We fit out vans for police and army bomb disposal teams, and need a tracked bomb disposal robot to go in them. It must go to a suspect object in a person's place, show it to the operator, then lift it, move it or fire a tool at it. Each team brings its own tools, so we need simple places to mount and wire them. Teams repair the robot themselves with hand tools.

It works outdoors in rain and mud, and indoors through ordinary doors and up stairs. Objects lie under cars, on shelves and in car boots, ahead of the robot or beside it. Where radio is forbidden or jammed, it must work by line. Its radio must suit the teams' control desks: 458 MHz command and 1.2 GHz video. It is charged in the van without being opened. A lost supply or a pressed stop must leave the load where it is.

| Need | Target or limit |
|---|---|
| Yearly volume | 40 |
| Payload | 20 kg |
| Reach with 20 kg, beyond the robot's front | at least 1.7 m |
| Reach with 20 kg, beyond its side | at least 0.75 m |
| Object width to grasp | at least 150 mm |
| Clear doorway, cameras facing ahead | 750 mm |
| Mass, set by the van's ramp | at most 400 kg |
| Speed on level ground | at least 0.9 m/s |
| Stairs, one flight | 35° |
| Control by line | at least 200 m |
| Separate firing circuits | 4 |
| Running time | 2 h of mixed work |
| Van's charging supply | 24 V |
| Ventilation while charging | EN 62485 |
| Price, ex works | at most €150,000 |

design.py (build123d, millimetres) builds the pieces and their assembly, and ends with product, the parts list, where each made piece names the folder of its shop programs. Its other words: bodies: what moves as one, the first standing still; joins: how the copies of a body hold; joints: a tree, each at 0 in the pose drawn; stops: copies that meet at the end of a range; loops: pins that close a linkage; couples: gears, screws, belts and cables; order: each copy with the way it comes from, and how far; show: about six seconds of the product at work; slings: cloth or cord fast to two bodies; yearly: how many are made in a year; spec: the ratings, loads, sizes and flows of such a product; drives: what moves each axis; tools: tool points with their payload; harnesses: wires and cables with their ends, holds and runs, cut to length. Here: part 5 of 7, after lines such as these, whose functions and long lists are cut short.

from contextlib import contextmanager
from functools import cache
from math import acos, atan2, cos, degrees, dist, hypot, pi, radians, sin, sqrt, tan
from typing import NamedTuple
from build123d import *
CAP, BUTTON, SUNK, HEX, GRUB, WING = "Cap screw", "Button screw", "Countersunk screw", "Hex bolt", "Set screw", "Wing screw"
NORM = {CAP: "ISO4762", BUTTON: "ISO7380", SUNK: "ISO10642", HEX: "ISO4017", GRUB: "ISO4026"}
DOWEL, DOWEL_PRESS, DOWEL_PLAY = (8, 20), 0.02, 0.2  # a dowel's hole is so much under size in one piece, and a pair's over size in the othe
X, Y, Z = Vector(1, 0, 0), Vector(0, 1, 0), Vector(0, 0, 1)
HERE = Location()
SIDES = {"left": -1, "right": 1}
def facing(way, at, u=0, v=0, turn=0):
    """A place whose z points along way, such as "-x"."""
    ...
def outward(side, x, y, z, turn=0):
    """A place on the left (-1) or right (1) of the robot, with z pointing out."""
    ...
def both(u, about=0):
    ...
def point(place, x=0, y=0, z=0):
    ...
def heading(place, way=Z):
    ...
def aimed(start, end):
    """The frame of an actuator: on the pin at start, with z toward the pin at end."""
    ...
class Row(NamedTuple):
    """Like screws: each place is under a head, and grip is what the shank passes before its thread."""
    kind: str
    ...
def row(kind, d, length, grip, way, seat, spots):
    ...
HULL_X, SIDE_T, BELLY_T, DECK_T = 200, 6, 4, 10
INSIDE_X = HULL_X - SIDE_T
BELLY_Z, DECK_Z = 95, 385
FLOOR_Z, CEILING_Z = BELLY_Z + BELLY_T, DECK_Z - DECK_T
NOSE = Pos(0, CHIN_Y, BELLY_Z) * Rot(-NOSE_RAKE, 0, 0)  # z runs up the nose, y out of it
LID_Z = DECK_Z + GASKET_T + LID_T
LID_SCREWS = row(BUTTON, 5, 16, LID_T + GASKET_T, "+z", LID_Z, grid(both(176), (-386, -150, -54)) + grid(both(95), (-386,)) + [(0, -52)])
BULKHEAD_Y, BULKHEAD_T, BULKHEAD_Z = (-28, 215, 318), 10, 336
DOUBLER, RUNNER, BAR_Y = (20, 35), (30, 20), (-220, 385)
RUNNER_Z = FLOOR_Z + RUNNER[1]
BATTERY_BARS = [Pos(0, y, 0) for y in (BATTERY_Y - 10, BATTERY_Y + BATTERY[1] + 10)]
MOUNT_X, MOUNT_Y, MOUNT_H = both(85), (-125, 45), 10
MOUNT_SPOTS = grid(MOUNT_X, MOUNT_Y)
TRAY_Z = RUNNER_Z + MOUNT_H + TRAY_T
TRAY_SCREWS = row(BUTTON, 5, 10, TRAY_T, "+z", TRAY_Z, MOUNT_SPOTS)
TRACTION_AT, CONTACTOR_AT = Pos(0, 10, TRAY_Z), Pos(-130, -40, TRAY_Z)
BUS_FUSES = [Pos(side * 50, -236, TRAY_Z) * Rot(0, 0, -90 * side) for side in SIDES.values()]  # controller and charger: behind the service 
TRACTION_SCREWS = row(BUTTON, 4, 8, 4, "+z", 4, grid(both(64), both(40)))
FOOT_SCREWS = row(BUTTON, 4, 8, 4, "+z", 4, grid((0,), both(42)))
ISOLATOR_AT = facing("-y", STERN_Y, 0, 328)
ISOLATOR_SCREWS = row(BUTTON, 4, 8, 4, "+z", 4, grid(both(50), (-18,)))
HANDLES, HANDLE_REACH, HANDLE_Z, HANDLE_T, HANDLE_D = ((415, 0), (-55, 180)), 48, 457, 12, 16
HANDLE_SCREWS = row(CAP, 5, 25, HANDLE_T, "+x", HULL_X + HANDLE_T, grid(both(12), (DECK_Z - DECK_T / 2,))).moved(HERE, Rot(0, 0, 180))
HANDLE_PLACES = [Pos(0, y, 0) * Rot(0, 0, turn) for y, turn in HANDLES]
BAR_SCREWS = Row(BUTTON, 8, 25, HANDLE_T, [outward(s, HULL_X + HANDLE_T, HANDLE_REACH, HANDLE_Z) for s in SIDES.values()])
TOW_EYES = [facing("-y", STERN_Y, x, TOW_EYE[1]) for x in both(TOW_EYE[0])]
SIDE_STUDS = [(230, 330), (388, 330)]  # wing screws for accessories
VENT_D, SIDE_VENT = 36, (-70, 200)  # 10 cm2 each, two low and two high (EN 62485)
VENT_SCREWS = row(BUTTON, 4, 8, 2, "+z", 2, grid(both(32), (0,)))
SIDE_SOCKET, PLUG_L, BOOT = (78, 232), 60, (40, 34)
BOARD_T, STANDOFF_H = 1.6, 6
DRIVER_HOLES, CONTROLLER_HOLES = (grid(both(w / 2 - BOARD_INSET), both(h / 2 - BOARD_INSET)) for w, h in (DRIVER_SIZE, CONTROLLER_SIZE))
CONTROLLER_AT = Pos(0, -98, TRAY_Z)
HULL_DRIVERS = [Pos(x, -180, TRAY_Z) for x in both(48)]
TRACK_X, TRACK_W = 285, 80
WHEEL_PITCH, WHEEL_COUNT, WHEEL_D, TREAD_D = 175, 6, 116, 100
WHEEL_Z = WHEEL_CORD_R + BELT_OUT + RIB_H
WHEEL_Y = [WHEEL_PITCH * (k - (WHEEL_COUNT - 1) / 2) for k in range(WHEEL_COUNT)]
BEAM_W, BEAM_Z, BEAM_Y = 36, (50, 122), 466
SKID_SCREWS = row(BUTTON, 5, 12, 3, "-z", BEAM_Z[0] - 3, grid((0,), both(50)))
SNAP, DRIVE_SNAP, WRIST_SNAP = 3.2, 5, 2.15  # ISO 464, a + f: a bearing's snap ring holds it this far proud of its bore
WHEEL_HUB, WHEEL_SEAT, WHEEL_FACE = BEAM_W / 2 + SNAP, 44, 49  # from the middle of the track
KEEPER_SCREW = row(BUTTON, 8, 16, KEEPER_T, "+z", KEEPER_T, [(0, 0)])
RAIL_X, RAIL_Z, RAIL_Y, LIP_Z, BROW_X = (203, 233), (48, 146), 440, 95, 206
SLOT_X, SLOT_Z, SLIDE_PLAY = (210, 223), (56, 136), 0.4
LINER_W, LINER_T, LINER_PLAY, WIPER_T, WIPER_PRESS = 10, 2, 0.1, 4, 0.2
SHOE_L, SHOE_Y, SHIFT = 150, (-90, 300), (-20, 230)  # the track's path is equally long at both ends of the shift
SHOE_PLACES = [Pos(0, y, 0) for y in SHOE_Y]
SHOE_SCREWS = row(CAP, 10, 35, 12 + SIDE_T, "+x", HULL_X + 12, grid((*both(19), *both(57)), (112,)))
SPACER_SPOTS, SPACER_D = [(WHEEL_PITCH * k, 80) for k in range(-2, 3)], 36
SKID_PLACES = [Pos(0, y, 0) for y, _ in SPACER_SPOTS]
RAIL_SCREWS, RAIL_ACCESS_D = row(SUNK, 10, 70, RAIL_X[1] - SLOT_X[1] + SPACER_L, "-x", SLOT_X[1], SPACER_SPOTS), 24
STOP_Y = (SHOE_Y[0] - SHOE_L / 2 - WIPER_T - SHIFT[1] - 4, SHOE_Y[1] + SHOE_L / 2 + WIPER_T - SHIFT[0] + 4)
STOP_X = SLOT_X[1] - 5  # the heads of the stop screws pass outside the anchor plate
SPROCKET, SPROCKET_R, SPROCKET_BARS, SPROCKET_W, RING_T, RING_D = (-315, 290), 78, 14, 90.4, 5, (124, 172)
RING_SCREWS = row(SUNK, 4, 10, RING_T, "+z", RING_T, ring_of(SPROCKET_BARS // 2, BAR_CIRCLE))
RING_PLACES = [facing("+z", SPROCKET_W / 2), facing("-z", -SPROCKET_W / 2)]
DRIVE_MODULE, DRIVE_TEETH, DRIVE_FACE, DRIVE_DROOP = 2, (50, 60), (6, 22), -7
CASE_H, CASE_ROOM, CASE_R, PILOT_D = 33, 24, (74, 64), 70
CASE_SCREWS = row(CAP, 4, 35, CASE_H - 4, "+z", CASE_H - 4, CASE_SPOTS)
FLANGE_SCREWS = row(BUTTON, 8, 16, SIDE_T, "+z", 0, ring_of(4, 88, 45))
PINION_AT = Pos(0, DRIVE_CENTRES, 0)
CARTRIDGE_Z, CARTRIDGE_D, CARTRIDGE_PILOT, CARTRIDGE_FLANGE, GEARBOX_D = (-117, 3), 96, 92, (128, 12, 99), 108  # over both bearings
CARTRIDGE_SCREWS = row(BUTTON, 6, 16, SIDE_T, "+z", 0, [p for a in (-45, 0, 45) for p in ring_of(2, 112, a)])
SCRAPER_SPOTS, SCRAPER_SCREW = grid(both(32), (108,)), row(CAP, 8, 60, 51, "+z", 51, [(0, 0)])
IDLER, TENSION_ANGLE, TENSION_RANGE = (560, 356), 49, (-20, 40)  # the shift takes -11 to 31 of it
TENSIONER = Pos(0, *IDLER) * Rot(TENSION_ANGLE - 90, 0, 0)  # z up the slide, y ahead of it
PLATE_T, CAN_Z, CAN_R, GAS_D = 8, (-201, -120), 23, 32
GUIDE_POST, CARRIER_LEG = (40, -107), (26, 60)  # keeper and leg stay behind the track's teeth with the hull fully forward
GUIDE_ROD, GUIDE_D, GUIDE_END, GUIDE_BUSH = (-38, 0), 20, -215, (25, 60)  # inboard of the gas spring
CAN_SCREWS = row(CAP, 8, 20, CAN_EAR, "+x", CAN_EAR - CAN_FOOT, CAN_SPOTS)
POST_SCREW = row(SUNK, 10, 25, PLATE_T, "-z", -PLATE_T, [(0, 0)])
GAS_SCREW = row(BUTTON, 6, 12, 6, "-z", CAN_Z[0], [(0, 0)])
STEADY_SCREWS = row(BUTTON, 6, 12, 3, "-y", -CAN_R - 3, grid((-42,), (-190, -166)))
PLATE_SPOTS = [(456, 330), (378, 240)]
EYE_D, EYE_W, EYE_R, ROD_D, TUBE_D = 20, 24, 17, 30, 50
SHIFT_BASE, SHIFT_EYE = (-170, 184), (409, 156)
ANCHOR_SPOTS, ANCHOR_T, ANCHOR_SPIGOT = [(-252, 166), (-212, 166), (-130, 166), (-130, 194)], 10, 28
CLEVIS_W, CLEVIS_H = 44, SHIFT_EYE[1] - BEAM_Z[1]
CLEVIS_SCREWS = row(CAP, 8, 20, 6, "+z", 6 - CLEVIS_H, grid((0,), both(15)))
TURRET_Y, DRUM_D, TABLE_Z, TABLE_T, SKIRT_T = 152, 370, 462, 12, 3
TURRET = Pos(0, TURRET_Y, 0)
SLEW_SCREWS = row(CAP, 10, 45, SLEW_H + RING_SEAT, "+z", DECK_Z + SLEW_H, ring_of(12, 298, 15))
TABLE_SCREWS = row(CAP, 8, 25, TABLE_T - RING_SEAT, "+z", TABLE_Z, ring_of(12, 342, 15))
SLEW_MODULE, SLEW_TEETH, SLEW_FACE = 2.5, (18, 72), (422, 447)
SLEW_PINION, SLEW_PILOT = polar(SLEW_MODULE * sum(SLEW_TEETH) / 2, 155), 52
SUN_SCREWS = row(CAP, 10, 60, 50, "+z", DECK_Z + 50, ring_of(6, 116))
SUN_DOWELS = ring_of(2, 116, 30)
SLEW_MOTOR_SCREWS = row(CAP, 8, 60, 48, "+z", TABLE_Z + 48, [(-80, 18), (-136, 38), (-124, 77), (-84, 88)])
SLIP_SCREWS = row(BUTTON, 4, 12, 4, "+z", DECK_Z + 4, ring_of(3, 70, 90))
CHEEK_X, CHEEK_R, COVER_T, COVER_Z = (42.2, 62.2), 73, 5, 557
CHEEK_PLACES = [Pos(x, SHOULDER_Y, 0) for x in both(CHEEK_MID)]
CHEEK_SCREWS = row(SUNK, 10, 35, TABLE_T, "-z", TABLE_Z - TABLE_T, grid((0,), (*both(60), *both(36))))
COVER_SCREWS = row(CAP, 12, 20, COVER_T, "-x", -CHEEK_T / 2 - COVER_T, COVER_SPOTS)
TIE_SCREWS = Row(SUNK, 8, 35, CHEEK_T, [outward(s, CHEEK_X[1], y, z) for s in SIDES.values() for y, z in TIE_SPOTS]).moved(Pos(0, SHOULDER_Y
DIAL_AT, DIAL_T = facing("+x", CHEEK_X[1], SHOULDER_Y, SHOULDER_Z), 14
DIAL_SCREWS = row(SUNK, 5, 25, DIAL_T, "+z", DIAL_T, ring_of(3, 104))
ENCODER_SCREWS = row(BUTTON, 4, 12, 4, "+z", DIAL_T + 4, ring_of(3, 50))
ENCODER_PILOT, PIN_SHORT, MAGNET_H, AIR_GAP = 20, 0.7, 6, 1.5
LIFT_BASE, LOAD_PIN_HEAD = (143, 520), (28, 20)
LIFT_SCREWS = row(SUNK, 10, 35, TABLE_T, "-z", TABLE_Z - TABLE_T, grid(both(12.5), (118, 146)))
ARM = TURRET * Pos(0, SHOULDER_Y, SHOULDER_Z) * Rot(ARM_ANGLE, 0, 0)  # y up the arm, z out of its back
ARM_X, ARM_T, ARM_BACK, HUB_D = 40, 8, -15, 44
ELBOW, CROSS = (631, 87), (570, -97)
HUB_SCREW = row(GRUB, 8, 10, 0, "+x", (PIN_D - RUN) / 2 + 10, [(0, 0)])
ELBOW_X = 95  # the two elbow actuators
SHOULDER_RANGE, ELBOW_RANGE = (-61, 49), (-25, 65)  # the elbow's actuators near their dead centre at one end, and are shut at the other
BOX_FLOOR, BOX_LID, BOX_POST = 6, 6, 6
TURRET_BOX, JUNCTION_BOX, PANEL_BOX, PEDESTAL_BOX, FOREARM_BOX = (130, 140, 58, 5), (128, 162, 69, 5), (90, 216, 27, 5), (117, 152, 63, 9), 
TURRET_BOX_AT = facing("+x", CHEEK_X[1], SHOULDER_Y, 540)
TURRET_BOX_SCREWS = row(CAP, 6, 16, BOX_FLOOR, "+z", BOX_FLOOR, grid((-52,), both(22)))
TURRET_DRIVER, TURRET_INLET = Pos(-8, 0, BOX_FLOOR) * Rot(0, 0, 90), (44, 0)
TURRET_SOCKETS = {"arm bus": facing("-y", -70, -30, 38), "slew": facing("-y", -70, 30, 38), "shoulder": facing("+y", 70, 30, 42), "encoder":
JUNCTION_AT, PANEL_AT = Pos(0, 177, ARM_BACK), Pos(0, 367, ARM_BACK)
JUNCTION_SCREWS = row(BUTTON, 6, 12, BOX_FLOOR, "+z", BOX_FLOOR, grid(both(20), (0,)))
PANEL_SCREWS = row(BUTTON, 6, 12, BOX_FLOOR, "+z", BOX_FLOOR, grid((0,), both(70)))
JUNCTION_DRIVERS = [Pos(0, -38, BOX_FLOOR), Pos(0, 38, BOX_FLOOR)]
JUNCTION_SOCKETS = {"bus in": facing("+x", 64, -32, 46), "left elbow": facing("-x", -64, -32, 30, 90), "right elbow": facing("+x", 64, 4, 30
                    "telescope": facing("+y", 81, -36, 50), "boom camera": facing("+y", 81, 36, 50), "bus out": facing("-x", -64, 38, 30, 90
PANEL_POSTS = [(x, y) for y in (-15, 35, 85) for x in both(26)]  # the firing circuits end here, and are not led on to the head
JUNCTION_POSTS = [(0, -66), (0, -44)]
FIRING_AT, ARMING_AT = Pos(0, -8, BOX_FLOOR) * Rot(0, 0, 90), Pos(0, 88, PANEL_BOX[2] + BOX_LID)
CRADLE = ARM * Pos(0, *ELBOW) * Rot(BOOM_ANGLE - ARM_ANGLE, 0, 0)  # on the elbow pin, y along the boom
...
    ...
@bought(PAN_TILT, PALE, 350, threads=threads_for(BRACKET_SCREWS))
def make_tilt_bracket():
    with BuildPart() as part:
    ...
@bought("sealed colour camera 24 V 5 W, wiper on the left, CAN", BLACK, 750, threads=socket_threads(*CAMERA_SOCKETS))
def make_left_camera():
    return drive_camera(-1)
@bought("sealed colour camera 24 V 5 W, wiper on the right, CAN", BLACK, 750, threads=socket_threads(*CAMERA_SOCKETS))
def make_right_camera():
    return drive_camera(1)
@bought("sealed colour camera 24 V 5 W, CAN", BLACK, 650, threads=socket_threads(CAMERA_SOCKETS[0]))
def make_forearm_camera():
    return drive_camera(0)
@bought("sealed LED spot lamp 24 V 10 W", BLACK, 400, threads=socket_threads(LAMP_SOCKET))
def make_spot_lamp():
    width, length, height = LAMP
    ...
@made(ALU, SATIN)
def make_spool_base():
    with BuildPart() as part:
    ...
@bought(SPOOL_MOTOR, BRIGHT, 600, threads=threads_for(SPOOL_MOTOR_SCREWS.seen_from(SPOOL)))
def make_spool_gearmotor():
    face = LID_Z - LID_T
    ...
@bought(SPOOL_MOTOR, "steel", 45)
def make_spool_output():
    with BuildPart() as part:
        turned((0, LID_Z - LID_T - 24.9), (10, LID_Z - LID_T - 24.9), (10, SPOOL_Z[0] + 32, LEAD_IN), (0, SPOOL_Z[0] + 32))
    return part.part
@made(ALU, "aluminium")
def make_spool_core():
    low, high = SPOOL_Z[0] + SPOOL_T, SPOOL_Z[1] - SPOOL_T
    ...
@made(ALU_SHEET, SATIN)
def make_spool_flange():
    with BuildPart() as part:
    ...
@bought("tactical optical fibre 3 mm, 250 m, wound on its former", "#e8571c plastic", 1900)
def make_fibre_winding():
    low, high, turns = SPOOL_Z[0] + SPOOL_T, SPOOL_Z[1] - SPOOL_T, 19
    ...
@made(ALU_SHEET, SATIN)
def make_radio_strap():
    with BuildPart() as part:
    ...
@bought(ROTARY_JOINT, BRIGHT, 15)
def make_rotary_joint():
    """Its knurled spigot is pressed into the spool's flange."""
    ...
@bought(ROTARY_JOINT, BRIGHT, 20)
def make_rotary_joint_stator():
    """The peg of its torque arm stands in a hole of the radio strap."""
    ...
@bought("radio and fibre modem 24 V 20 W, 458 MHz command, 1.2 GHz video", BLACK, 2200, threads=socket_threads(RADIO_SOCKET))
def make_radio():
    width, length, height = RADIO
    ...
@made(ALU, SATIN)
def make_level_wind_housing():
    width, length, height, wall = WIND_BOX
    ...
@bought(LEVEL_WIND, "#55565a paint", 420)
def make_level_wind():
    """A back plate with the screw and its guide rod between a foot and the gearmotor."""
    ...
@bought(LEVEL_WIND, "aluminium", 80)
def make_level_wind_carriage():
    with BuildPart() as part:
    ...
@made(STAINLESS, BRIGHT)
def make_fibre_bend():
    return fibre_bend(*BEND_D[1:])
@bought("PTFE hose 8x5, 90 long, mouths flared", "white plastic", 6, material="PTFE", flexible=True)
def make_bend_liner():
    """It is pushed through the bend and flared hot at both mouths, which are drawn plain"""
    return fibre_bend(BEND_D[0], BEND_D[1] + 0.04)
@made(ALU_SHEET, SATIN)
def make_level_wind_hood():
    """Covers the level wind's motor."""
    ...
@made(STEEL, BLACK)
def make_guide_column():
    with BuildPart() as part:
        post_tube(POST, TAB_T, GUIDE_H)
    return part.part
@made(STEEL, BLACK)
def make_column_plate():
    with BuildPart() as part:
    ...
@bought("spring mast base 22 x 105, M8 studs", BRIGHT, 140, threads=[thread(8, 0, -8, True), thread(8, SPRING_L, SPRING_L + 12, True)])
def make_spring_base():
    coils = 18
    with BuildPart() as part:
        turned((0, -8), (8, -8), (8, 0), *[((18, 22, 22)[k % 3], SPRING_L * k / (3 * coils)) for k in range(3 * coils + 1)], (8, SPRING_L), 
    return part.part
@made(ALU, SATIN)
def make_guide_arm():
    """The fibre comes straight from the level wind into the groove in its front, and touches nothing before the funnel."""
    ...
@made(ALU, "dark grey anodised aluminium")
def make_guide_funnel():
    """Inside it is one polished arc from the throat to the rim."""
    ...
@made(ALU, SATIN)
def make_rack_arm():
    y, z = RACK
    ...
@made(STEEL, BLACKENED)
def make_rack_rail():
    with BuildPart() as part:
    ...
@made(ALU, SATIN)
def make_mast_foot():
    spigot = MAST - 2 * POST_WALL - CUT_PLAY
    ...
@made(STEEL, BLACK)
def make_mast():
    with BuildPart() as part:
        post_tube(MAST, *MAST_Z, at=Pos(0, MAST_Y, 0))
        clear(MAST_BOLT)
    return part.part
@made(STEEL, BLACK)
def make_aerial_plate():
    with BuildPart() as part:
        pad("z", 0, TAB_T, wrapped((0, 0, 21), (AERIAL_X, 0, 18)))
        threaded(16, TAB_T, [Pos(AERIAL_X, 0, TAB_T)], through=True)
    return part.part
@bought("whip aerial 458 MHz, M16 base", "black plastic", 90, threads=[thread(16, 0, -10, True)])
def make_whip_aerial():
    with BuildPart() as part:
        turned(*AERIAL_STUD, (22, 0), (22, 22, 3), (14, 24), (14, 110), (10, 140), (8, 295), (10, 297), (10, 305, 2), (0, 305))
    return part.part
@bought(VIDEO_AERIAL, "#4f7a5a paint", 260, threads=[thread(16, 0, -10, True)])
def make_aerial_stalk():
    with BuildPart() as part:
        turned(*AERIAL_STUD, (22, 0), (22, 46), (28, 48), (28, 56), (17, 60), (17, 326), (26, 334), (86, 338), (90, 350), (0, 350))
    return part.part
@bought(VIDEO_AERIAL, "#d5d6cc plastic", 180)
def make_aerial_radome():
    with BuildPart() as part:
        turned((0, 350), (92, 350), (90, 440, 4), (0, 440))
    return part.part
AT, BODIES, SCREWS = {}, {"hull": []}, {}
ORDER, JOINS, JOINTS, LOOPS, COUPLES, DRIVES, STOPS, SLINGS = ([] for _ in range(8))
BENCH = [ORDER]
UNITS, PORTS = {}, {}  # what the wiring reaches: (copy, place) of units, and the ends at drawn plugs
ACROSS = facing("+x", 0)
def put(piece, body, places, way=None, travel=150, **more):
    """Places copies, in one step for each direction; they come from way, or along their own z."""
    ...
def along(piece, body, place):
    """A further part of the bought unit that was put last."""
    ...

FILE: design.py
def fit(screws, body, *frames, name=None, **more):
    """The tracks shake every screw, so all get anaerobic thread lock, which also seals the holes that are tapped through."""
    name = name or f"{screws.kind} M{screws.d}x{screws.length} with thread lock"
    SCREWS[name] = screws[:3]
    PIECES[name] = {"bought": f"{NORM[screws.kind]} M{screws.d}x{screws.length}", "finish": BRIGHT}
    return put(name, body, screws.moved(*(frames or [HERE])).places, travel=screws.length + 12, **more)


@contextmanager
def group(name, way, travel=200):
    """What is built aside, and then put in as one."""
    BENCH.append([])
    yield
    steps = BENCH.pop()
    BENCH[-1] += [{"group": name, "steps": steps}, {"put": ["@" + name], **({"path": way} if isinstance(way, list) else {"from": way, "travel": travel})}]


def join(how, first, *others):
    JOINS.extend([first, other, how] for other in others)


def joint(name, on, moves, place, axis=Z, span=None, kind="hinge", **more):
    JOINTS.append({"name": name, "type": kind, "on": on, "moves": moves, "at": place.position, "axis": heading(place, axis), **({"range": span} if span else {}), **more})


def drive(name, by, rated, peak, speed, brake=True, **more):
    DRIVES.append({"joint": name, "by": by, "rated": rated, "peak": peak, "speed": speed, "brake": brake, **more})


def keepers(body, *places):
    put("Keeper", body, places, travel=12)
    fit(KEEPER_SCREW, body, *places, name="Keeper screw with thread lock")


def dowels(body, host, places):
    pins = put("Dowel", body, [place * Pos(0, 0, -DOWEL[1] / 2) for place in places], travel=25)
    join("press", host, *pins)
    return pins


def gasket_stops(screws, frame, host):
    """They are glued on, and stay when the cover comes off."""
    join("glue", host, *put("Gasket stop", "hull", [frame * place * Pos(0, 0, -screws.grip) for place in screws.places], travel=10))


def grommet_in(size, body, host, place):
    join("press", put(f"{size} grommet", body, place, travel=12), host)


def ends_of(frame, half):
    """The two places that face out along a frame's x."""
    return [frame * outward(s, half, 0, 0) for s in SIDES.values()]


def bearing(kind, fixed, turning, place):
    outer = put(f"{kind} bearing outer", fixed, place, travel=90)
    return outer, along(f"{kind} bearing inner", turning, place)


def board(name, piece, body, place, holes=DRIVER_HOLES):
    put("Standoff", body, [place * Pos(u, v) for u, v in holes], travel=80)
    place *= Pos(0, 0, STANDOFF_H)
    UNITS[name] = put(piece, body, place, travel=80), place
    fit(row(CAP, 3, 6, BOARD_T, "+z", BOARD_T, holes), body, place, path=[80 * heading(place)])


def socket(name, body, place):
    UNITS[name] = put("Socket", body, place, travel=14), place


def plug(name, body, toward=None, on=None):
    """A plug on the socket of that name, or on (copy, place) of a bought unit; an angled one points toward."""
    copy, place = on or UNITS[name]
    if toward is not None:
        place *= Rot(0, 0, degrees(atan2(heading(place, Y).dot(toward), heading(place, X).dot(toward))))
    boot = place * (Pos(0, 0, PLUG_L) if toward is None else facing("+x", BOOT[0], 0, BOOT[1]))
    PORTS[name] = {"on": copy, "drawn": put("Plug" if toward is None else "Angled plug", body, place, travel=12), "by": "M17 6", "at": boot.position, "out": heading(boot), "keyed": "insert position"}


def tie_mount(name, body, host, place, **more):
    UNITS[f"{name} mount"] = put("Tie mount", body, place, travel=15, **more), place
    join("glue", UNITS[f"{name} mount"][0], host)


def actuator(name, on, pushes, start, pin_at, span):
    """The joints of a linear actuator whose rod's pin runs through pin_at(span); gives the places of its case and rod."""
    end = pin_at(0)
    case, rod = aimed(start, end), Pos(end - start) * aimed(start, end)
    way = [point(case.inverse(), *pin_at(value)) for value in range(span[0], span[1] + 1)]
    swing, stroke = [degrees(atan2(-p.Y, p.Z)) for p in way], [p.length - (end - start).length for p in way]
    joint(f"{name} swing", on, f"{name} case", case, X, (round(min(swing)) - 1, round(max(swing)) + 1))
    joint(f"{name} stroke", f"{name} case", f"{name} rod", case, Z, (round(min(stroke), 2), round(max(stroke), 2)), "slide")
    LOOPS.append({"between": [f"{name} rod", pushes], "at": end, "axis": X})
    return case, rod


def hang(name, kind, places, way, **more):
    UNITS[name] = put(f"{kind} actuator", f"{name} case", places[0], way, **more), places[0]
    return [UNITS[name][0], along(f"{kind} rod", f"{name} rod", places[1])]


def wheel_pair(name, on, host, frame):
    """Two wheels on a live axle."""
    axle = put("Wheel axle", name, frame * ACROSS)
    for place in ends_of(frame, WHEEL_HUB):
        outer, inner = bearing("Wheel", on, name, place)
        join("press", outer, host)
        join("press", inner, axle)
    wheels = put("Road wheel", name, ends_of(frame, 0), travel=40)
    keepers(name, *ends_of(frame, WHEEL_SEAT))
    joint(name, on, name, frame, X)
    return {name: wheels}


def assemble_hull():
    belly = put("Belly", "hull", HERE)
    for side in put("Hull side", "hull", Pos(-HULL_X - INSIDE_X, 0, 0), -X), put("Hull side", "hull", HERE, X):
        join("weld", side, belly, "Nose frame-1", "Deck-1", "Bulkhead-1", "Bulkhead-2", "Bulkhead-3")  # TIG, in a jig
    for k, doubler in enumerate(put("Doubler", "hull", [Pos(DOUBLER[0] - 2 * INSIDE_X, 0, 0), HERE], Z, 300)):
        join("weld", doubler, f"Hull side-{k + 1}")
    for runner in put("Runner", "hull", [*[Pos(0, y, 0) for y in MOUNT_Y], *BATTERY_BARS], Z, 300):
        join("weld", runner, belly, "Doubler-1", "Doubler-2")
    for k, (place, side) in enumerate(zip(TOW_EYES, SIDES.values()), 1):
        join("weld", put("Eye block", "hull", place * Rot(0, 0, 90 - 90 * side), Z), belly, f"Hull side-{k}")
    bulkheads = put("Bulkhead", "hull", [Pos(0, y, 0) for y in BULKHEAD_Y])
    nose = put("Nose frame", "hull", NOSE, Y)
    join("weld", nose, belly)
    join("weld", put("Deck", "hull", HERE), belly, nose, *bulkheads)
    tie_mount("deck", "hull", "Deck-1", facing("-z", CEILING_Z, 0, 85), path=[[0, 0, -100], [0, 700, 0]])
    for k, (name, side) in enumerate(SIDES.items(), 1):
        for use, y, z in (("battery", 230, 295), ("side", -20, 175)):
            tie_mount(f"{name} {use}", "hull", f"Hull side-{k}", outward(-side, -INSIDE_X, y, z), path=[[-side * 60, 0, 0], [0, 700, 0]])
    put("Tray mount", "hull", [Pos(u, v, RUNNER_Z) for u, v in MOUNT_SPOTS], path=[[0, 0, 30], [0, 800, 0]])
    with group("controller tray", [[0, 0, 30], [0, 850, 0]]):
        put("Controller tray", "hull", HERE)
        for piece, place, screws in (("Traction controller", TRACTION_AT, TRACTION_SCREWS), ("Contactor", CONTACTOR_AT, FOOT_SCREWS),
                                     *[("Bus fuse", place, FOOT_SCREWS) for place in BUS_FUSES]):
            put(piece, "hull", place)
            fit(screws, "hull", place)
        tie_mount("tray", "hull", "Controller tray-1", Pos(135, -20, TRAY_Z))
        board("controller", "Controller board", "hull", CONTROLLER_AT, CONTROLLER_HOLES)
        for name, place in zip(("shift driver", "spool driver"), HULL_DRIVERS):
            board(name, "Driver board", "hull", place)
    fit(TRAY_SCREWS, "hull")
    put("Rack arm", "hull", RACK_PLACES, -Y)
    fit(RACK_SCREWS, "hull", *RACK_PLACES, path=[[0, 50, 0], [0, 0, 150]])
    put("Towing eye", "hull", TOW_EYES, travel=30)
    for side in SIDES.values():
        put("Wing screw", "hull", [outward(side, HULL_X, *p, 40) for p in SIDE_STUDS], travel=25)
        put("Breather", "hull", outward(side, HULL_X, *SIDE_VENT))
        fit(VENT_SCREWS, "hull", AT["Breather"][-1])
    put("Isolator", "hull", ISOLATOR_AT)
    fit(ISOLATOR_SCREWS, "hull", ISOLATOR_AT)
    for frame in HANDLE_PLACES:
        put("Handle arm", "hull", [frame, frame * Pos(-2 * HULL_X - HANDLE_T, 0, 0)])
        fit(HANDLE_SCREWS, "hull", frame)


def assemble_track_drive(name, side):
    frame, axle, motor = DRIVES_AT[name], f"{name} sprocket", f"{name} pinion"
    tooth = 360 / DRIVE_TEETH[1]
    clocked = frame * Rot(0, 0, side * tooth * round((TRACK_START + 90 + 180 / SPROCKET_BARS - DRIVE_DROOP) / tooth))
    with group(f"{name} cartridge", [[-side * 15, 0, 0], [0, 22, 0], [-side * 125, 0, 0], [0, 0, 200]]):
        cartridge = put("Bearing cartridge", "hull", frame)
        rings = [bearing("Drive", "hull", axle, frame * facing("-z", CARTRIDGE_Z[0]))]
        put("Bearing spacer", axle, frame)
        rings.append(bearing("Drive", "hull", axle, frame * facing("+z", CARTRIDGE_Z[1])))
        shaft = put("Drive shaft", axle, clocked, -side * X, 230)
    for outer, inner in rings:
        join("press", outer, cartridge)
        join("press", inner, shaft)
    fit(CARTRIDGE_SCREWS, "hull", frame)
    UNITS[f"{name} motor"] = put("Traction gearmotor", "hull", frame * PINION_AT, path=[[-side * 70, 0, 0], [0, 850, 0]]), frame * PINION_AT
    output = along("Traction output", motor, frame * PINION_AT * Rot(0, 0, 90 + 180 / DRIVE_TEETH[0]))
    fit(FLANGE_SCREWS, "hull", frame * PINION_AT)
    for key in ("Drive key", "Sprocket key"):
        put(key, axle, clocked, heading(clocked, X), 20)
    wheel, pinion = put("Drive gear", axle, clocked), put("Drive pinion", motor, AT["Traction output"][-1])
    keepers(motor, frame * PINION_AT * Pos(0, 0, DRIVE_FACE[1]))
    case = put("Drive case", "hull", frame)
    fit(CASE_SCREWS, "hull", frame)
    join("press", put("Lip seal", "hull", frame * Pos(0, 0, CASE_H - 7)), case)
    middle = clocked * Pos(0, 0, TRACK_X - HULL_X)
    with group(axle, side * X):
        put("Sprocket", axle, middle)
        put("Sprocket ring", axle, [middle * place for place in RING_PLACES])
        fit(RING_SCREWS.moved(*RING_PLACES), axle, middle)
    keepers(axle, frame * Pos(0, 0, SHAFT_END))
    scraper = frame * Pos(*SCRAPER_SPOTS[side > 0], CASE_H)
    put("Sprocket scraper", "hull", scraper, path=[[0, 20, 0], [side * 150, 0, 0]])
    fit(SCRAPER_SCREW, "hull", scraper)
    joint(f"{name} track", "hull", axle, Pos(middle.position), -X)
    joint(motor, "hull", motor, Pos((frame * PINION_AT).position), -X)
    COUPLES.append({"follows": motor, "drive": f"{name} track", "ratio": -DRIVE_TEETH[1] / DRIVE_TEETH[0], "between": [pinion, wheel]})
    drive(f"{name} track", [UNITS[f"{name} motor"][0], output], 58, 150, 780)


def assemble_tensioner_plates(name, side):
    for k, piece in enumerate((f"{name.capitalize()} tensioner plate", "Tensioner strap")):
        put(piece, "hull", Pos(side * (HULL_X + (k + 0.5) * PLATE_T), 0, 0), Y, 300)
    fit(Row(HEX, 10, 35, 0, [outward(side, HULL_X + 2 * PLATE_T, *p) for p in PLATE_SPOTS]), "hull")
    put("Plate nut", "hull", [outward(-side, -INSIDE_X, *p) for p in PLATE_SPOTS], travel=30)


def assemble_anchor(name, side):
    with group(f"{name} anchor", side * X):
        plate = put("Anchor plate", "hull", Pos(side * (HULL_X + ANCHOR_T / 2), 0, 0))
        join("weld", plate, put("Anchor post", "hull", outward(side, HULL_X + ANCHOR_T, *SHIFT_BASE)))  # TIG
    fit(Row(CAP, 8, 30, 0, [outward(side, HULL_X + ANCHOR_T, *p) for p in ANCHOR_SPOTS]), "hull")
    put("Anchor nut", "hull", [outward(-side, -INSIDE_X, *p) for p in ANCHOR_SPOTS], travel=30)


def assemble_tensioner(name, side):
    frame, slide = Pos(side * TRACK_X, 0, 0) * TENSIONER, f"{name} tensioner"
    handed = frame * Rot(0, 0, 90 - 90 * side)
    guide = put("Guide post", "hull", TENSIONER * outward(side, HULL_X + PLATE_T, *GUIDE_POST))
    fit(POST_SCREW, "hull", AT["Guide post"][-1])
    with group(slide, side * X):
        join("press", put("Tensioner housing", "hull", handed), put("Guide bush", "hull", handed * Pos(*GUIDE_ROD)))
        with group(f"{name} plunger", heading(frame)):
            bridge = put("Tensioner bridge", slide, handed)
            join("press", bridge, put("Tensioner stem", slide, frame), put("Guide rod", slide, handed * Pos(*GUIDE_ROD), -heading(frame)))
            spring = [put("Gas spring", "hull", frame, -heading(frame)), along("Gas spring rod", slide, frame)]
        fit(GAS_SCREW, "hull", frame)
        carrier = put("Idler carrier", slide, frame)
        fit(STEM_SCREW, slide, frame)
        wheels = wheel_pair(f"{name} idler", slide, carrier, frame)
    fit(CAN_SCREWS, "hull", handed, path=[[side * 130, 0, 0]], aside={copy: heading(frame) * 35 for copy in BODIES[slide] + BODIES[f"{name} idler"]})
    keepers("hull", frame * outward(side, BEAM_W / 2 + 0.2, *GUIDE_POST))
    put("Actuator guard", "hull", frame * Pos(0, -CAN_R - 1.5, 0) * Rot(0, 0, 90 - 90 * side), heading(frame, -Y))
    fit(row(*STEADY_SCREWS[:4], "-y", -CAN_R - 3, [(side * p.position.X, p.position.Z) for p in STEADY_SCREWS.places]), "hull", frame)
    joint(slide, "hull", slide, frame, Z, TENSION_RANGE, "slide", holds_by=spring)  # the gas spring presses the idler against the track
    STOPS.extend({"joint": slide, "at": end, "between": [carrier, guide]} for end in TENSION_RANGE)
    return wheels


def assemble_bogie(name, side):
    bogie, frame, wheels = f"{name} bogie", Pos(side * TRACK_X, 0, 0), {}
    handed = Rot(0, 0, 90 - 90 * side)
    wipers = []
    for k, place in enumerate(SHOE_PLACES, 1):
        with group(f"{name} shoe {k}", side * X):
            shoe = put("Slide shoe", "hull", place * handed)
            liners = put("Slide liner", "hull", [place * handed * bed for bed in LINER_PLACES], travel=30)
            wipers += [put("Slide wiper", "hull", place * Pos(0, (way - side) * (SHOE_L + WIPER_T) / 2, 0) * handed, way * Y, 20) for way in (-1, 1)]
        join("glue", shoe, *liners, *wipers[-2:])  # toughened epoxy
        fit(SHOE_SCREWS, "hull", place * handed)
    joint(f"{name} shift", "hull", bogie, Pos(side * STOP_X, 0, SLOT_Z[1]), Y, SHIFT, "slide")
    with group(bogie, -Y, 1000):
        beam = put("Wheel beam", bogie, frame)
        put("Wear strip", bogie, [frame * place for place in SKID_PLACES], -Z, 20)
        fit(SKID_SCREWS.moved(*SKID_PLACES), bogie, frame)
        for k, y in enumerate(WHEEL_Y):
            wheels |= wheel_pair(f"{name} wheel {k + 1}", bogie, beam, frame * Pos(0, y, WHEEL_Z))
        put("Rail spacer", bogie, [outward(side, RAIL_X[1], *p) for p in SPACER_SPOTS], -side * X)
        put("Slide rail", bogie, handed, -side * X)
        fit(RAIL_SCREWS, bogie, handed)
        dowels(bogie, beam, [frame * Pos(0, SHIFT_EYE[0], BEAM_Z[1])])
        put("Shift clevis", bogie, frame * Pos(0, *SHIFT_EYE))
        fit(CLEVIS_SCREWS, bogie, frame * Pos(0, *SHIFT_EYE))
        rear = fit(stop_screws(side * STOP_X, STOP_Y[:1]), bogie)
    front = fit(stop_screws(side * STOP_X, STOP_Y[1:]), bogie)
    STOPS.extend([{"joint": f"{name} shift", "at": SHIFT[0], "between": [*front, wipers[-1]]}, {"joint": f"{name} shift", "at": SHIFT[1], "between": [*rear, wipers[0]]}])
    return wheels


def assemble_shift(name, side):
    base, eye, shift = Vector(side * TRACK_X, *SHIFT_BASE), Vector(side * TRACK_X, *SHIFT_EYE), f"{name} shift"
    socket(f"{name} side", "hull", outward(side, HULL_X, *SIDE_SOCKET) * Rot(0, 0, 90))
    plug(f"{name} side", "hull", Vector(0, -3, 1))
    places = actuator(shift, "hull", f"{name} bogie", base, lambda mm: eye + mm * Y, SHIFT)
    drive(shift, hang(shift, "Shift", places, X, turn={"at": base, "axis": X, "angle": 6}, path=[[side * 150, 0, 0]]), 6000, 7000, 15)
    keepers("hull", outward(side, TRACK_X + EYE_W / 2 + 0.2, *SHIFT_BASE))
    put("Clevis pin", f"{name} bogie", outward(side, TRACK_X, *SHIFT_EYE))
    keepers(f"{name} bogie", *ends_of(Pos(eye), CLEVIS_W / 2))


def assemble_running_gear():
    """Shoes, plates and drive cases are bedded on the hull in flange sealant"""
    for k, (name, side) in enumerate(SIDES.items()):
        wheels = assemble_bogie(name, side)
        assemble_tensioner_plates(name, side)
        assemble_anchor(name, side)
        assemble_track_drive(name, side)
        assemble_shift(name, side)
        wheels |= assemble_tensioner(name, side)
        cord, track = (put(piece, "hull", Pos(side * TRACK_X, 0, 0) * Plane.YZ.location, in_place="wound") for piece in ("Track cord", "Track"))
        join("overmould", track, cord)
        for axle in (f"{name} wheel 1", f"{name} wheel {WHEEL_COUNT}", f"{name} idler"):
            COUPLES.append({"follows": axle, "drive": f"{name} track", "between": [wheels[axle][0], f"Sprocket-{k + 1}"], "belt": track})


def assemble_handles():
    for frame in HANDLE_PLACES:
        put("Handle bar", "hull", frame * facing("+x", 0, HANDLE_REACH, HANDLE_Z), Z)
        fit(BAR_SCREWS, "hull", frame)


def assemble_turret():
    put("Slip ring stator", "hull", TURRET)
    along("Slip ring rotor", "turret", TURRET)
    fit(SLIP_SCREWS, "hull", TURRET)
    dowels("hull", "Deck-1", [TURRET * Pos(*p, DECK_Z) for p in SUN_DOWELS])
    put("Slew gear", "hull", TURRET)
    fit(SUN_SCREWS, "hull", TURRET)
    put("Slewing ring inner", "hull", TURRET)
    along("Slewing ring outer", "turret", TURRET)
    fit(SLEW_SCREWS, "hull", TURRET)
    pinion = TURRET * Pos(*SLEW_PINION) * Rot(0, 0, 5)
    with group("turret", Z):
        join("weld", put("Turret plate", "turret", TURRET), put("Turret skirt", "turret", TURRET, -Z))
        for piece, place in zip(("Left cheek", "Right cheek"), CHEEK_PLACES):
            put(piece, "turret", TURRET * place)
            fit(CHEEK_SCREWS, "turret", TURRET * place)
        put("Cheek tie", "turret", TURRET, -Y)
        fit(TIE_SCREWS, "turret", TURRET)
        put("Shoulder clevis", "turret", TURRET)
        fit(LIFT_SCREWS, "turret", TURRET)
    joint("slew", "hull", "turret", TURRET * Pos(0, 0, DECK_Z + 20))
    fit(TABLE_SCREWS, "turret", TURRET)
    base = TURRET * Pos(0, *LIFT_BASE)
    lift = hang("lift", "Shoulder", actuator("lift", "turret", "arm", base.position, lambda a: point(ARM * Rot(a, 0, 0), 0, *CROSS), SHOULDER_RANGE), Z)
    left, right = ends_of(base, CLEVIS_W / 2)
    UNITS["load pin"] = put("Load pin", "turret", right, travel=50), right
    keepers("turret", left)
    with group("slew drive", Z):
        motor = [put("Slew gearmotor", "turret", TURRET), along("Slew output", "slew pinion", pinion)]
        put("Slew pinion", "slew pinion", pinion, -Z)
        keepers("slew pinion", pinion * facing("-z", SLEW_FACE[0]))
    fit(SLEW_MOTOR_SCREWS, "turret", TURRET)
    joint("slew pinion", "turret", "slew pinion", pinion * Pos(0, 0, TABLE_Z))
    COUPLES.append({"follows": "slew pinion", "drive": "slew", "ratio": SLEW_TEETH[1] / SLEW_TEETH[0], "between": ["Slew pinion-1", "Slew gear-1"]})
    drive("slew", motor, 240, 300, 12)
    drive("shoulder", lift, 1000, 1250, 6)  # the lever changes: 1860 N m with the arm level, which needs 1030, and 606 (700 at the trip) right back, which needs 580 at worst
    put("Turret box", "turret", TURRET * TURRET_BOX_AT)
    fit(TURRET_BOX_SCREWS, "turret", TURRET * TURRET_BOX_AT)
    board("turret driver", "Driver board", "turret", TURRET * TURRET_BOX_AT * TURRET_DRIVER)
    for name, place in TURRET_SOCKETS.items():
        socket(f"turret {name}", "turret", TURRET * TURRET_BOX_AT * place)
    grommet_in("Large", "turret", "Turret box-1", TURRET * TURRET_BOX_AT * Pos(*TURRET_INLET, BOX_FLOOR))
    put("Turret box gasket", "turret", TURRET * TURRET_BOX_AT)
    put("Turret box lid", "turret", TURRET * TURRET_BOX_AT)
    fit(lid_screws(TURRET_BOX, BUTTON), "turret", TURRET * TURRET_BOX_AT)
    tie_mount("turret", "turret", "Turret box lid-1", TURRET * TURRET_BOX_AT * Pos(-20, 50, TURRET_BOX[2] + BOX_LID) * Rot(0, 0, 90))


def terminal_lid(piece, gasket, frame, box, spots, key=None):
    put(gasket, "arm", frame)
    with group(piece.lower(), heading(frame)):
        put(piece, "arm", frame)
        for k, kind in enumerate(("Red terminal", "Black terminal")):
            put(kind, "arm", [frame * Pos(u, v, box[2] + BOX_LID) for u, v in spots[k::2]])
        if key:
            put("Arming switch", "arm", frame * key)
    fit(lid_screws(box), "arm", frame)


def assemble_arm():
    cross, tail = ARM * Pos(0, *CROSS), CRADLE * Pos(0, *CRADLE_TAIL)
    for bush, host in zip(put("Pivot bush", "turret", ends_of(ARM, -CHEEK_X[0]), travel=25), ("Right cheek-1", "Left cheek-1")):
        join("press", bush, host)
    with group("lower arm", heading(ARM, Y)):
        web = put("Arm web", "arm", ARM)
        sides = [put("Arm side", "arm", ARM * Pos(s * (ARM_X - ARM_T / 2), 0, 0), s * X) for s in SIDES.values()]
        floor = put("Arm floor", "arm", ARM * ARM_FLOOR_AT, -heading(ARM))
        hubs = [put("Shoulder hub", "arm", ARM * facing("-x", 0)), put("Elbow hub", "arm", CRADLE * ACROSS)]
        for plate in sides:
            join("weld", plate, web, floor, *hubs)  # TIG; the hubs are welded on the inside, clear of cheeks and cradle
        join("press", hubs[1], *put("Pivot bush", "arm", ends_of(CRADLE, ARM_X)))
    put("Shoulder pin", "arm", ARM * ACROSS, -X)
    fit(HUB_SCREW, "arm", ARM * facing("-x", 0))
    put("Cheek cover", "turret", TURRET * CHEEK_PLACES[0], -X)
    fit(COVER_SCREWS, "turret", TURRET * CHEEK_PLACES[0])
    put("Encoder magnet", "arm", TURRET * DIAL_AT * Pos(0, 0, -PIN_SHORT), travel=20)
    put("Encoder cover", "turret", TURRET * DIAL_AT)
    fit(DIAL_SCREWS, "turret", TURRET * DIAL_AT)
    encoder = put("Shoulder encoder", "turret", TURRET * DIAL_AT)
    fit(ENCODER_SCREWS, "turret", TURRET * DIAL_AT)
    plug("encoder", "turret", -Y, (encoder, TURRET * DIAL_AT * ENCODER_SOCKET))
    for name, toward in zip(TURRET_SOCKETS, (X, -X, Z, -Y)):
        plug(f"turret {name}", "turret", toward)
    joint("shoulder", "turret", "arm", ARM, X, SHOULDER_RANGE)
    put("Terminal box", "arm", ARM * PANEL_AT)
    fit(PANEL_SCREWS, "arm", ARM * PANEL_AT)
    put("Junction box", "arm", ARM * JUNCTION_AT)
    fit(JUNCTION_SCREWS, "arm", ARM * JUNCTION_AT)
    grommet_in("Small", "arm", "Junction box-1", ARM * JUNCTION_AT * facing("-y", JUNCTION_BOX[1] / 2 - JUNCTION_BOX[3], 0, LINK_HOLE_Z))
    for name, place in zip(("elbow driver", "boom driver"), JUNCTION_DRIVERS):
        board(name, "Driver board", "arm", ARM * JUNCTION_AT * place)
    board("firing", "Firing board", "arm", ARM * PANEL_AT * FIRING_AT)
    terminal_lid("Terminal panel", "Terminal box gasket", ARM * PANEL_AT, PANEL_BOX, PANEL_POSTS, ARMING_AT)
    for name, place in JUNCTION_SOCKETS.items():
        socket(f"arm {name}", "arm", ARM * JUNCTION_AT * place)
    terminal_lid("Junction box lid", "Junction box gasket", ARM * JUNCTION_AT, JUNCTION_BOX, JUNCTION_POSTS)
    for name, toward in zip(JUNCTION_SOCKETS, (None, Vector(0, -1, 4), Z, None, None, Vector(0, 5, 4))):
        plug(f"arm {name}", "arm", toward)
    with group("cradle", Z):
        put("Cradle", "boom", CRADLE)
        put("Clamp saddle", "boom", [BOOM * place for place in CLAMP_PLACES[:2]])
        fit(SADDLE_SCREWS.moved(*CLAMP_PLACES[:2]), "boom", BOOM)
    put("Elbow pin", "boom", CRADLE * ACROSS)
    keepers("boom", *ends_of(CRADLE, CRADLE_X))
    joint("elbow", "arm", "boom", CRADLE, X, ELBOW_RANGE)
    put("Rod spacer", "arm", ends_of(cross, 0), heading(ARM, Y))
    for body, frame, spacer in (("arm", cross, "Arm spacer"), ("boom", tail, "Cradle spacer")):
        put("Cross shaft", body, frame * ACROSS, travel=250)
        put(spacer, body, ends_of(frame, 0))
    for name, side in SIDES.items():
        places = actuator(f"{name} elbow", "arm", "boom", point(cross, side * ELBOW_X), lambda a: point(CRADLE * Rot(a, 0, 0), side * ELBOW_X, *CRADLE_TAIL), ELBOW_RANGE)
        pair = hang(f"{name} elbow", "Elbow", places, side * X)
    drive("elbow", pair, 650, 800, 6)
    keepers("arm", *ends_of(cross, CROSS_END))
    keepers("boom", *ends_of(tail, CROSS_END))

def assemble_boom():
    tubes, ahead = BOOM * DIAMOND, heading(BOOM, Y)
    screw, motor = BOOM * facing("+y", 0, turn=-90), BOOM * facing("+y", 0, MOTOR_X, turn=-90)
    with group("boom", Z):
        join("weld", put("Outer tube", "boom", tubes), put("Boom flange", "boom", BOOM, -ahead), put("Mouth flange", "boom", tubes, ahead))  # MIG
        with group("inner tube", ahead, 850):
            join("weld", put("Inner tube", "head", tubes), put("Boom nose", "head", HEAD * NOSE_AT))
            put("Mouth bush", "boom", tubes, -ahead, 750)
            put("Boom slider", "head", tubes, -ahead)
            fit(SLIDER_SCREWS, "head", tubes)
            put("Lead nut", "head", tubes * NUT_AT, travel=600)
            along("Lead screw", "lead screw", screw)
        fit(MOUTH_SCREWS, "boom", tubes, path=[ahead * 25], aside={copy: ahead * 200 for copy in BODIES["head"] + BODIES["lead screw"]})
        outer = put("Screw bearing outer", "boom", screw * Pos(0, 0, DRIVE_PLATE_Y[1]), -ahead)
        join("press", along("Screw bearing inner", "lead screw", screw * Pos(0, 0, DRIVE_PLATE_Y[1])), "Lead screw-1")
        join("press", put("Boom drive plate", "boom", BOOM, -ahead), outer)
        for place in TUBE_SCREWS.places:
            fit(TUBE_SCREWS._replace(places=[place]), "boom", BOOM, path=[ahead * 30, X * 3 * place.position.X])
        pair = [put("Telescope gearmotor", "boom", BOOM * BOOM_MOTOR_AT), along("Telescope output", "telescope motor", motor * Pos(0, 0, DRIVE_PLATE_Y[1]))]
        fit(BOOM_MOTOR_SCREWS, "boom", BOOM)
        for body, place in (("lead screw", screw), ("telescope motor", motor)):
            put("Pulley", body, place, -ahead)
            fit(PULLEY_SCREW, body, place)
            joint(body, "boom", body, place * Pos(0, 0, DRIVE_PLATE_Y[1]))
        put("Pulley nut", "lead screw", screw * facing("-z", PULLEY_Y[0]), travel=30)
        put("Toothed belt", "boom", BOOM, in_place="wound")  # endless: it slides on together with the pulleys
        put("Oval cover", "boom", BOOM, -ahead)
        fit(OVAL_SCREWS, "boom", BOOM)
    for place in CLAMP_PLACES[:2]:
        put("Clamp cap", "boom", BOOM * place)
        put("Clamp knob", "boom", BOOM * place * CLAMP_SCREWS.places[0])
        fit(CLAMP_SCREWS._replace(places=CLAMP_SCREWS.places[1:]), "boom", BOOM * place)
    plug("telescope", "boom", on=(pair[0], BOOM * BOOM_MOTOR_AT * BOOM_MOTOR_SOCKET))
    joint("telescope", "boom", "head", BOOM, Y, (0, TELESCOPE), "slide")
    STOPS.extend({"joint": "telescope", "at": end, "between": ["Lead nut-1", stop]} for end, stop in ((0, "Boom flange-1"), (TELESCOPE, "Lead screw-1")))
    COUPLES.append({"follows": "lead screw", "drive": "telescope", "ratio": -90, "between": ["Lead screw-1", "Lead nut-1"], "unit": True})
    COUPLES.append({"follows": "telescope motor", "drive": "lead screw", "between": ["Pulley-2", "Pulley-1"], "belt": "Toothed belt-1"})
    drive("telescope", pair, 1500, 2500, 30)
    with group("boom camera", Z):
        put("Clamp saddle", "boom", BOOM * CLAMP_PLACES[2])
        put("Camera bracket", "boom", BOOM)
        fit(SADDLE_SCREWS, "boom", BOOM * CLAMP_PLACES[2])
        pair = [put("Camera tilt drive", "boom", BOOM, -X), along("Camera tilt output", "boom camera", BOOM_CAMERA)]
        fit(DRUM_SCREWS, "boom", BOOM)
        for piece, screws in (("Camera plate", EYE_PLATE_SCREWS), ("Boom camera", EYE_SCREWS), ("Boom lamp", FLOOD_SCREWS)):
            put(piece, "boom camera", BOOM_CAMERA, -X)
            fit(screws, "boom camera", BOOM_CAMERA)
    put("Clamp cap", "boom", BOOM * CLAMP_PLACES[2])
    fit(CLAMP_SCREWS, "boom", BOOM * CLAMP_PLACES[2])
    join("clamp", "Outer tube-1", *[f"Clamp cap-{k + 1}" for k in range(len(CLAMP_PLACES))])
    plug("camera drive", "boom", -Y, (pair[0], BOOM * DRUM_SOCKET))
    plug("boom camera", "boom camera", -X, ("Boom camera-1", BOOM_CAMERA * EYE_SOCKET))
    plug("boom lamp", "boom camera", on=("Boom lamp-1", BOOM_CAMERA * FLOOD_SOCKET))
    joint("boom camera tilt", "boom", "boom camera", BOOM_CAMERA * Pos(EYE_DRUM_X[0], 0, 0), X, (-100, 0))
    drive("boom camera tilt", pair, 8, 12, 20)


def assemble_head():
    ahead, worm, shaft = heading(HEAD, Y), HEAD * facing("+y", 0, 0, WORM_Z), TILT * ACROSS
    clock = dowels("head", "Boom nose-1", [HEAD * NOSE_AT * NOSE_DOWEL])
    join("press", put("Head fork", "head", HEAD, ahead), *clock)
    fit(NOSE_SCREWS, "head", HEAD)
    join("press", put("Worm wheel", "forearm", shaft, ahead), put("Tilt shaft", "forearm", shaft))
    join("press", "Head fork-1", *put("Pivot bush", "head", ends_of(HEAD, HEAD_X), travel=40))
    dowels("head", "Head fork-1", [HEAD * Pos(*p, HEAD_Z[1]) for p in WORM_DOWELS])
    with group("worm box", heading(HEAD)):
        put("Worm box", "head", HEAD)
        put("Worm", "worm", worm)
        for place in facing("+z", WORM_BOX_Y), facing("-z", -WORM_BOX_Y):
            outer, inner = bearing("Worm", "head", "worm", worm * place)
            join("press", outer, "Worm box-1")
            join("press", inner, "Worm-1")
        put("Worm cap", "head", HEAD, ahead)
        fit(WORM_CAP_SCREWS, "head", HEAD)
        pair = [put("Tilt gearmotor", "head", HEAD, -ahead), along("Tilt output", "worm", worm)]
        fit(TILT_MOTOR_SCREWS, "head", HEAD)
    fit(WORM_BOX_SCREWS, "head", HEAD)
    put("Worm cover", "head", HEAD, heading(HEAD, (Y - Z).normalized()))
    fit(WORM_COVER_SCREWS, "head", HEAD)
    for name, toward, place in zip(("head in", "head out"), (-Z, Y), TILT_SOCKETS):
        plug(name, "head", toward, (pair[0], HEAD * place))
    joint("head tilt", "head", "forearm", HEAD, X, (-35, 145))
    joint("worm", "head", "worm", worm)
    COUPLES.append({"follows": "worm", "drive": "head tilt", "ratio": WORM_TEETH, "between": ["Worm-1", "Worm wheel-1"], "unit": True})
    drive("head tilt", pair, 250, 300, 10)  # 0.48 N m x 50 x 0.75 x 36 x 0.4
    for side, place in zip(SIDES.values(), YOKE_PLACES):
        join("press", put("Yoke", "forearm", FOREARM * place, side * X, 40), "Tilt shaft-1")
    keepers("forearm", *ends_of(TILT, YOKE_X + YOKE_T))


def assemble_forearm():
    put("Tool plate", "forearm", FOREARM, -Y)
    for screws in (YOKE_SCREWS, RIB_SCREWS):
        fit(screws.moved(*YOKE_PLACES), "forearm", FOREARM)
    put("Tool clamp", "forearm", FOREARM, Y)
    fit(TOOL_CLAMP_SCREWS, "forearm", FOREARM)
    put("Tool tube", "forearm", FOREARM * Pos(0, CARRIER_Y, 0), -Z, 300)
    fit(CARRIER_SCREW, "forearm", FOREARM)
    put("Camera arm", "forearm", FOREARM * SWIVEL_AT, X)
    fit(CAMERA_ARM_SCREWS, "forearm", FOREARM)
    put("Camera swivel", "forearm", FOREARM * SWIVEL_AT)
    fit(SWIVEL_SCREWS, "forearm", FOREARM * SWIVEL_AT)
    camera = put("Forearm camera", "forearm", FOREARM * TOOL_CAMERA)
    fit(CAMERA_SCREWS, "forearm", FOREARM * TOOL_CAMERA)
    plug("tool camera", "forearm", -X, (camera, FOREARM * TOOL_CAMERA * CAMERA_SOCKETS[0]))
    put("Forearm fence", "forearm", [FOREARM * place for place in FENCE_PLACES], -Y, 30)
    fit(FENCE_SCREWS.moved(*FENCE_PLACES), "forearm", FOREARM)
    put("Forearm", "forearm", FOREARM * FOREARM_AT)
    fit(FOREARM_SCREWS, "forearm", FOREARM * FOREARM_AT, path=[-80 * Y])
    board("gripper driver", "Driver board", "forearm", FOREARM * FOREARM_AT * FOREARM_DRIVER)
    for (name, place), toward in zip(FOREARM_SOCKETS.items(), (Z, -X, Y)):
        socket(f"forearm {name}", "forearm", FOREARM * FOREARM_AT * place)
        plug(f"forearm {name}", "forearm", toward)


def assemble_gripper():
    motor = FOREARM * ROLL_MOTOR_AT
    pinion = motor * Rot(0, 0, 90 - 90 / ROLL_TEETH[0])
    with group("gripper", -Z):
        put("Gripper housing", "forearm", FOREARM)
        pair = [put("Roll gearmotor", "forearm", motor), along("Roll output", "roll pinion", pinion)]
        fit(ROLL_MOTOR_SCREWS, "forearm", FOREARM)
        rings = [bearing("Wrist", "forearm", "wrist", WRIST * place) for place in (facing("-z", GEAR_ROOM_Z - WRIST_SNAP), facing("+z", SPINDLE_THREAD[0]))]
    fit(GRIP_SCREWS, "forearm", FOREARM)
    join("glue", put("Roll pinion", "roll pinion", pinion, -Z), pair[1])  # keyed, and kept on by retaining compound
    put("Wrist spindle", "wrist", WRIST, -Z)
    for outer, inner in rings:
        join("press", outer, "Gripper housing-1")
        join("press", inner, "Wrist spindle-1")
    put("Spindle nut", "wrist", WRIST * Pos(0, 0, SPINDLE_THREAD[0]), travel=60)
    put("Gear cover", "forearm", FOREARM, -Z)
    fit(GEAR_COVER_SCREWS, "forearm", FOREARM)
    joint("wrist roll", "forearm", "wrist", WRIST * Pos(0, 0, GEAR_ROOM_Z))
    joint("roll pinion", "forearm", "roll pinion", motor * Pos(0, 0, GEAR_ROOM_Z))
    COUPLES.append({"follows": "roll pinion", "drive": "wrist roll", "ratio": -ROLL_TEETH[1] / ROLL_TEETH[0], "between": ["Roll pinion-1", "Wrist spindle-1"]})
    drive("wrist roll", pair, 20, 25, 60)
    reach = JAW_PIVOT[0] - CRANK_X
    joint("jaws", "wrist", "crosshead", WRIST * Pos(0, 0, CRANK_Z), -Z, [round(reach * (tan(radians(a - CRANK_ANGLE)) + tan(radians(CRANK_ANGLE))), 1) for a in JAW_RANGE], "slide")
    with group("hand", -Z):
        put("Palm", "wrist", WRIST)
        drive("jaws", [put("Jaw actuator", "wrist", WRIST), along("Jaw rod", "crosshead", WRIST)], 4000, 4500, 2.5)
        with group("crosshead", -Z):
            join("press", put("Crosshead", "crosshead", WRIST), *put("Crank pin", "crosshead", [WRIST * facing("+y", -12, x, CRANK_Z) for x in both(CRANK_X)]))
        fit(CROSSHEAD_SCREW, "crosshead", WRIST)
        for name, side in SIDES.items():
            frame = WRIST * Rot(0, 0, 90 - 90 * side) * Pos(JAW_PIVOT[0], 0, JAW_PIVOT[1])
            fork = heading(frame, Vector(-cos(radians(CRANK_ANGLE)), 0, sin(radians(CRANK_ANGLE))))
            put("Jaw", f"{name} jaw", frame, -fork, 60)
            joint(f"{name} jaw", "wrist", f"{name} jaw", frame, -Y, JAW_RANGE)
            LOOPS.append({"between": [f"{name} jaw", "crosshead"], "type": "slot", "at": point(WRIST, side * CRANK_X, 0, CRANK_Z), "axis": Y, "along": fork})
        join("press", "Palm-1", *put("Jaw pin", "wrist", [WRIST * facing("+y", -PALM_HALF, x, JAW_PIVOT[1]) for x in both(JAW_PIVOT[0])]))
    fit(PALM_SCREWS, "wrist", WRIST)
    with group("wrist cover", Z, 60):
        put("Wrist cover", "forearm", FOREARM)
        put("Wrist slip ring stator", "forearm", WRIST, travel=60)
        along("Wrist slip ring rotor", "wrist", WRIST)
        fit(WRIST_RING_SCREWS, "forearm", FOREARM)
    fit(TOP_COVER_SCREWS, "forearm", FOREARM)
    for place in SIDE_PLATES:
        put("Wrist side plate", "forearm", FOREARM * place, travel=20)
        fit(SIDE_PLATE_SCREWS, "forearm", FOREARM * place)
    grommet_in("Large", "forearm", "Forearm-1", motor * Pos(0, 0, GRIP_Z[1] + FOREARM_END))
    put("Forearm gasket", "forearm", FOREARM * FOREARM_AT)
    put("Forearm cover", "forearm", FOREARM * FOREARM_AT)
    fit(lid_screws(FOREARM_BOX), "forearm", FOREARM * FOREARM_AT)


def assemble_cords():
    tie_mount("boom", "boom", "Outer tube-1", BOOM * DIAMOND * Pos(0, 110, OUTER / 2))
    tie_mount("cord", "boom", "Outer tube-1", CORD_MOUNT_AT)
    cord = put("Telescope cord", "boom", HERE, in_place="threaded")
    join("tie", cord, UNITS["cord mount"][0])
    join("glue", cord, PORTS["arm telescope"]["drawn"])
    SLINGS.append([cord, "boom", "arm"])
    clip = put("Cord clip", "arm", CORD_CLIP_AT, travel=30)
    fit(CLIP_SCREW, "arm", CORD_CLIP_AT)
    for cord in put("Head cord", "arm", HERE, in_place="threaded"), along("Video cord", "arm", HERE):
        join("clamp", cord, clip)
        join("glue", cord, PORTS["head in"]["drawn"])
        SLINGS.append([cord, "arm", "head"])


def assemble_rear_lid():
    put("Lid gasket", "hull", HERE)
    gasket_stops(LID_SCREWS, HERE, "Deck-1")
    with group("rear lid", Z):
        put("Rear lid", "hull", HERE)
        put("Pedestal block", "hull", [Pos(x, BLOCK_Y, LID_Z + BLOCK[2] / 2) for x in both(BLOCK_X)])
        fit(BLOCK_SCREWS, "hull")
        drive("spool", [put("Spool gearmotor", "hull", SPOOL, -Z), along("Spool output", "spool", SPOOL)], 2, 4, 1630, brake=False)
        fit(SPOOL_MOTOR_SCREWS, "hull")
        for name, place in LID_SOCKETS.items():
            socket(f"lid {name}", "hull", place)
        put("Stop button", "hull", STOP_AT)
        put("Charging socket", "hull", CHARGER_AT)
        put("Breather", "hull", BREATHERS)
        fit(VENT_SCREWS, "hull", *BREATHERS)
    fit(LID_SCREWS, "hull")
    put("Service gasket", "hull", SERVICE_AT)
    gasket_stops(SERVICE_SCREWS, SERVICE_AT, "Rear lid-1")
    put("Service hatch", "hull", SERVICE_AT)
    fit(SERVICE_SCREWS, "hull", SERVICE_AT)
    with group("spool base", Z):
        put("Spool base", "hull", HERE)
        put("Level wind housing", "hull", WIND_AT, Z)
        fit(WIND_SCREWS, "hull")
        carriage = Pos(0, 0, WIND_Z - WIND_AT.position.Z) * WIND_AT
        drive("level wind", [put("Level wind", "hull", WIND_AT), along("Level wind carriage", "level wind", carriage)], 60, 100, 10)
        fit(WIND_UNIT_SCREWS, "hull", WIND_AT)
        bend = put("Fibre bend", "level wind", carriage, travel=30)
        join("glue", bend, "Level wind carriage-1")
        join("press", put("Bend liner", "level wind", carriage, in_place="threaded"), bend)
        grommet_in("Small", "hull", "Level wind housing-1", WIND_AT * facing("-x", -WIND_BOX[0] / 2, *WIND_INLET))
        put("Level wind hood", "hull", HERE, Z, 200)
        fit(HOOD_SCREWS, "hull")
        joint("level wind", "hull", "level wind", carriage * Pos(8, 0, 30), Y, WIND_RANGE, "slide")
    fit(BASE_SCREWS, "hull")
    with group("spool", Z):
        put("Spool core", "spool", SPOOL)
        put("Spool flange", "spool", SPOOL * SPOOL_ENDS[0])
        fit(SPOOL_SCREWS, "spool", SPOOL * SPOOL_ENDS[0])
    fit(CORE_SCREW, "spool", SPOOL)
    put("Fibre winding", "spool", SPOOL)
    put("Spool flange", "spool", SPOOL * SPOOL_ENDS[1])
    fit(SPOOL_SCREWS, "spool", SPOOL * SPOOL_ENDS[1])
    join("press", put("Rotary joint", "spool", SPOOL), "Spool flange-2")
    along("Rotary joint stator", "hull", SPOOL)
    joint("spool", "hull", "spool", SPOOL * Pos(0, 0, LID_Z))
    put("Radio strap", "hull", HERE)
    fit(STRAP_SCREWS, "hull")
    radio = put("Radio", "hull", RADIO_AT)
    fit(RADIO_SCREWS, "hull", RADIO_AT)
    tie_mount("radio", "hull", radio, RADIO_AT * facing("+x", RADIO[0] / 2, -30, RADIO[2] - 11))
    tie_mount("fibre", "hull", radio, RADIO_AT * facing("-z", 0, 0, 78))
    plug("radio", "hull", X, (radio, RADIO_AT * RADIO_SOCKET))
    for name in LID_SOCKETS:
        plug(f"lid {name}", "hull", -Y if "head" in name else None)


def assemble_camera_head(name, side):
    pedestal, base, pan, tilt = PEDESTALS[name], Pos(side * PAN_X, PEDESTAL_Y, PAN_Z), f"{name} pan", f"{name} tilt"
    bracket = base * Pos(0, 0, TILT_RISE) * Rot(-CAMERA_DIP[name], 0, 0)
    plate = outward(side, BLOCK_X + BLOCK[0] / 2, BLOCK_Y, (LID_Z + PEDESTAL_Z) / 2)
    put("Pedestal plate", "hull", plate, Z)
    put("Pedestal block", "hull", Pos(side * BLOCK_X, BLOCK_Y, PEDESTAL_Z - BLOCK[2] / 2))
    fit(LINK_SCREWS, "hull", plate)
    put("Pedestal", "hull", pedestal)
    fit(PEDESTAL_SCREWS, "hull", Pos(side * BLOCK_X, 0, 0))
    socket(f"{name} pedestal", "hull", pedestal * PEDESTAL_SOCKET * Rot(0, 0, 90 - 90 * side))
    plug(f"{name} pedestal", "hull", -Z)
    parts = [put("Pan base", "hull", base), along("Pan housing", pan, base), along("Tilt bracket", tilt, bracket)]
    UNITS[pan] = parts[0], base
    fit(PAN_SCREWS, "hull", base)
    put("Pedestal gasket", "hull", pedestal)
    put("Pedestal cover", "hull", pedestal)
    fit(lid_screws(PEDESTAL_BOX, BUTTON), "hull", pedestal)
    put("Pedestal facia", "hull", pedestal * FACIA_AT, travel=30)
    fit(FACIA_SCREWS, "hull", pedestal * FACIA_AT)
    outer, inner = (bracket * Pos(way * side * CAMERA_X, CAMERA_SET, BRACKET_TOP) for way in (1, -1))
    camera, lamp = put(f"{name.capitalize()} camera", tilt, outer), put("Spot lamp", tilt, inner)
    fit(CAMERA_SCREWS, tilt, outer)
    fit(LAMP_SCREWS, tilt, inner)
    plug(f"{name} housing", pan, -side * X, (parts[1], base * HEAD_SOCKET))
    plug(f"{name} camera in", tilt, -Z, (camera, outer * CAMERA_SOCKETS[0]))
    plug(f"{name} camera out", tilt, -Y, (camera, outer * CAMERA_SOCKETS[1]))
    plug(f"{name} lamp", tilt, on=(lamp, inner * LAMP_SOCKET))
    joint(pan, "hull", pan, base, Z, (-175, 175))
    joint(tilt, pan, tilt, bracket, X, (CAMERA_DIP[name] - 90, CAMERA_DIP[name] + 30))
    drive(pan, parts[:2], 3, 6, 28)
    drive(tilt, parts[1:], 6, 8, 8)
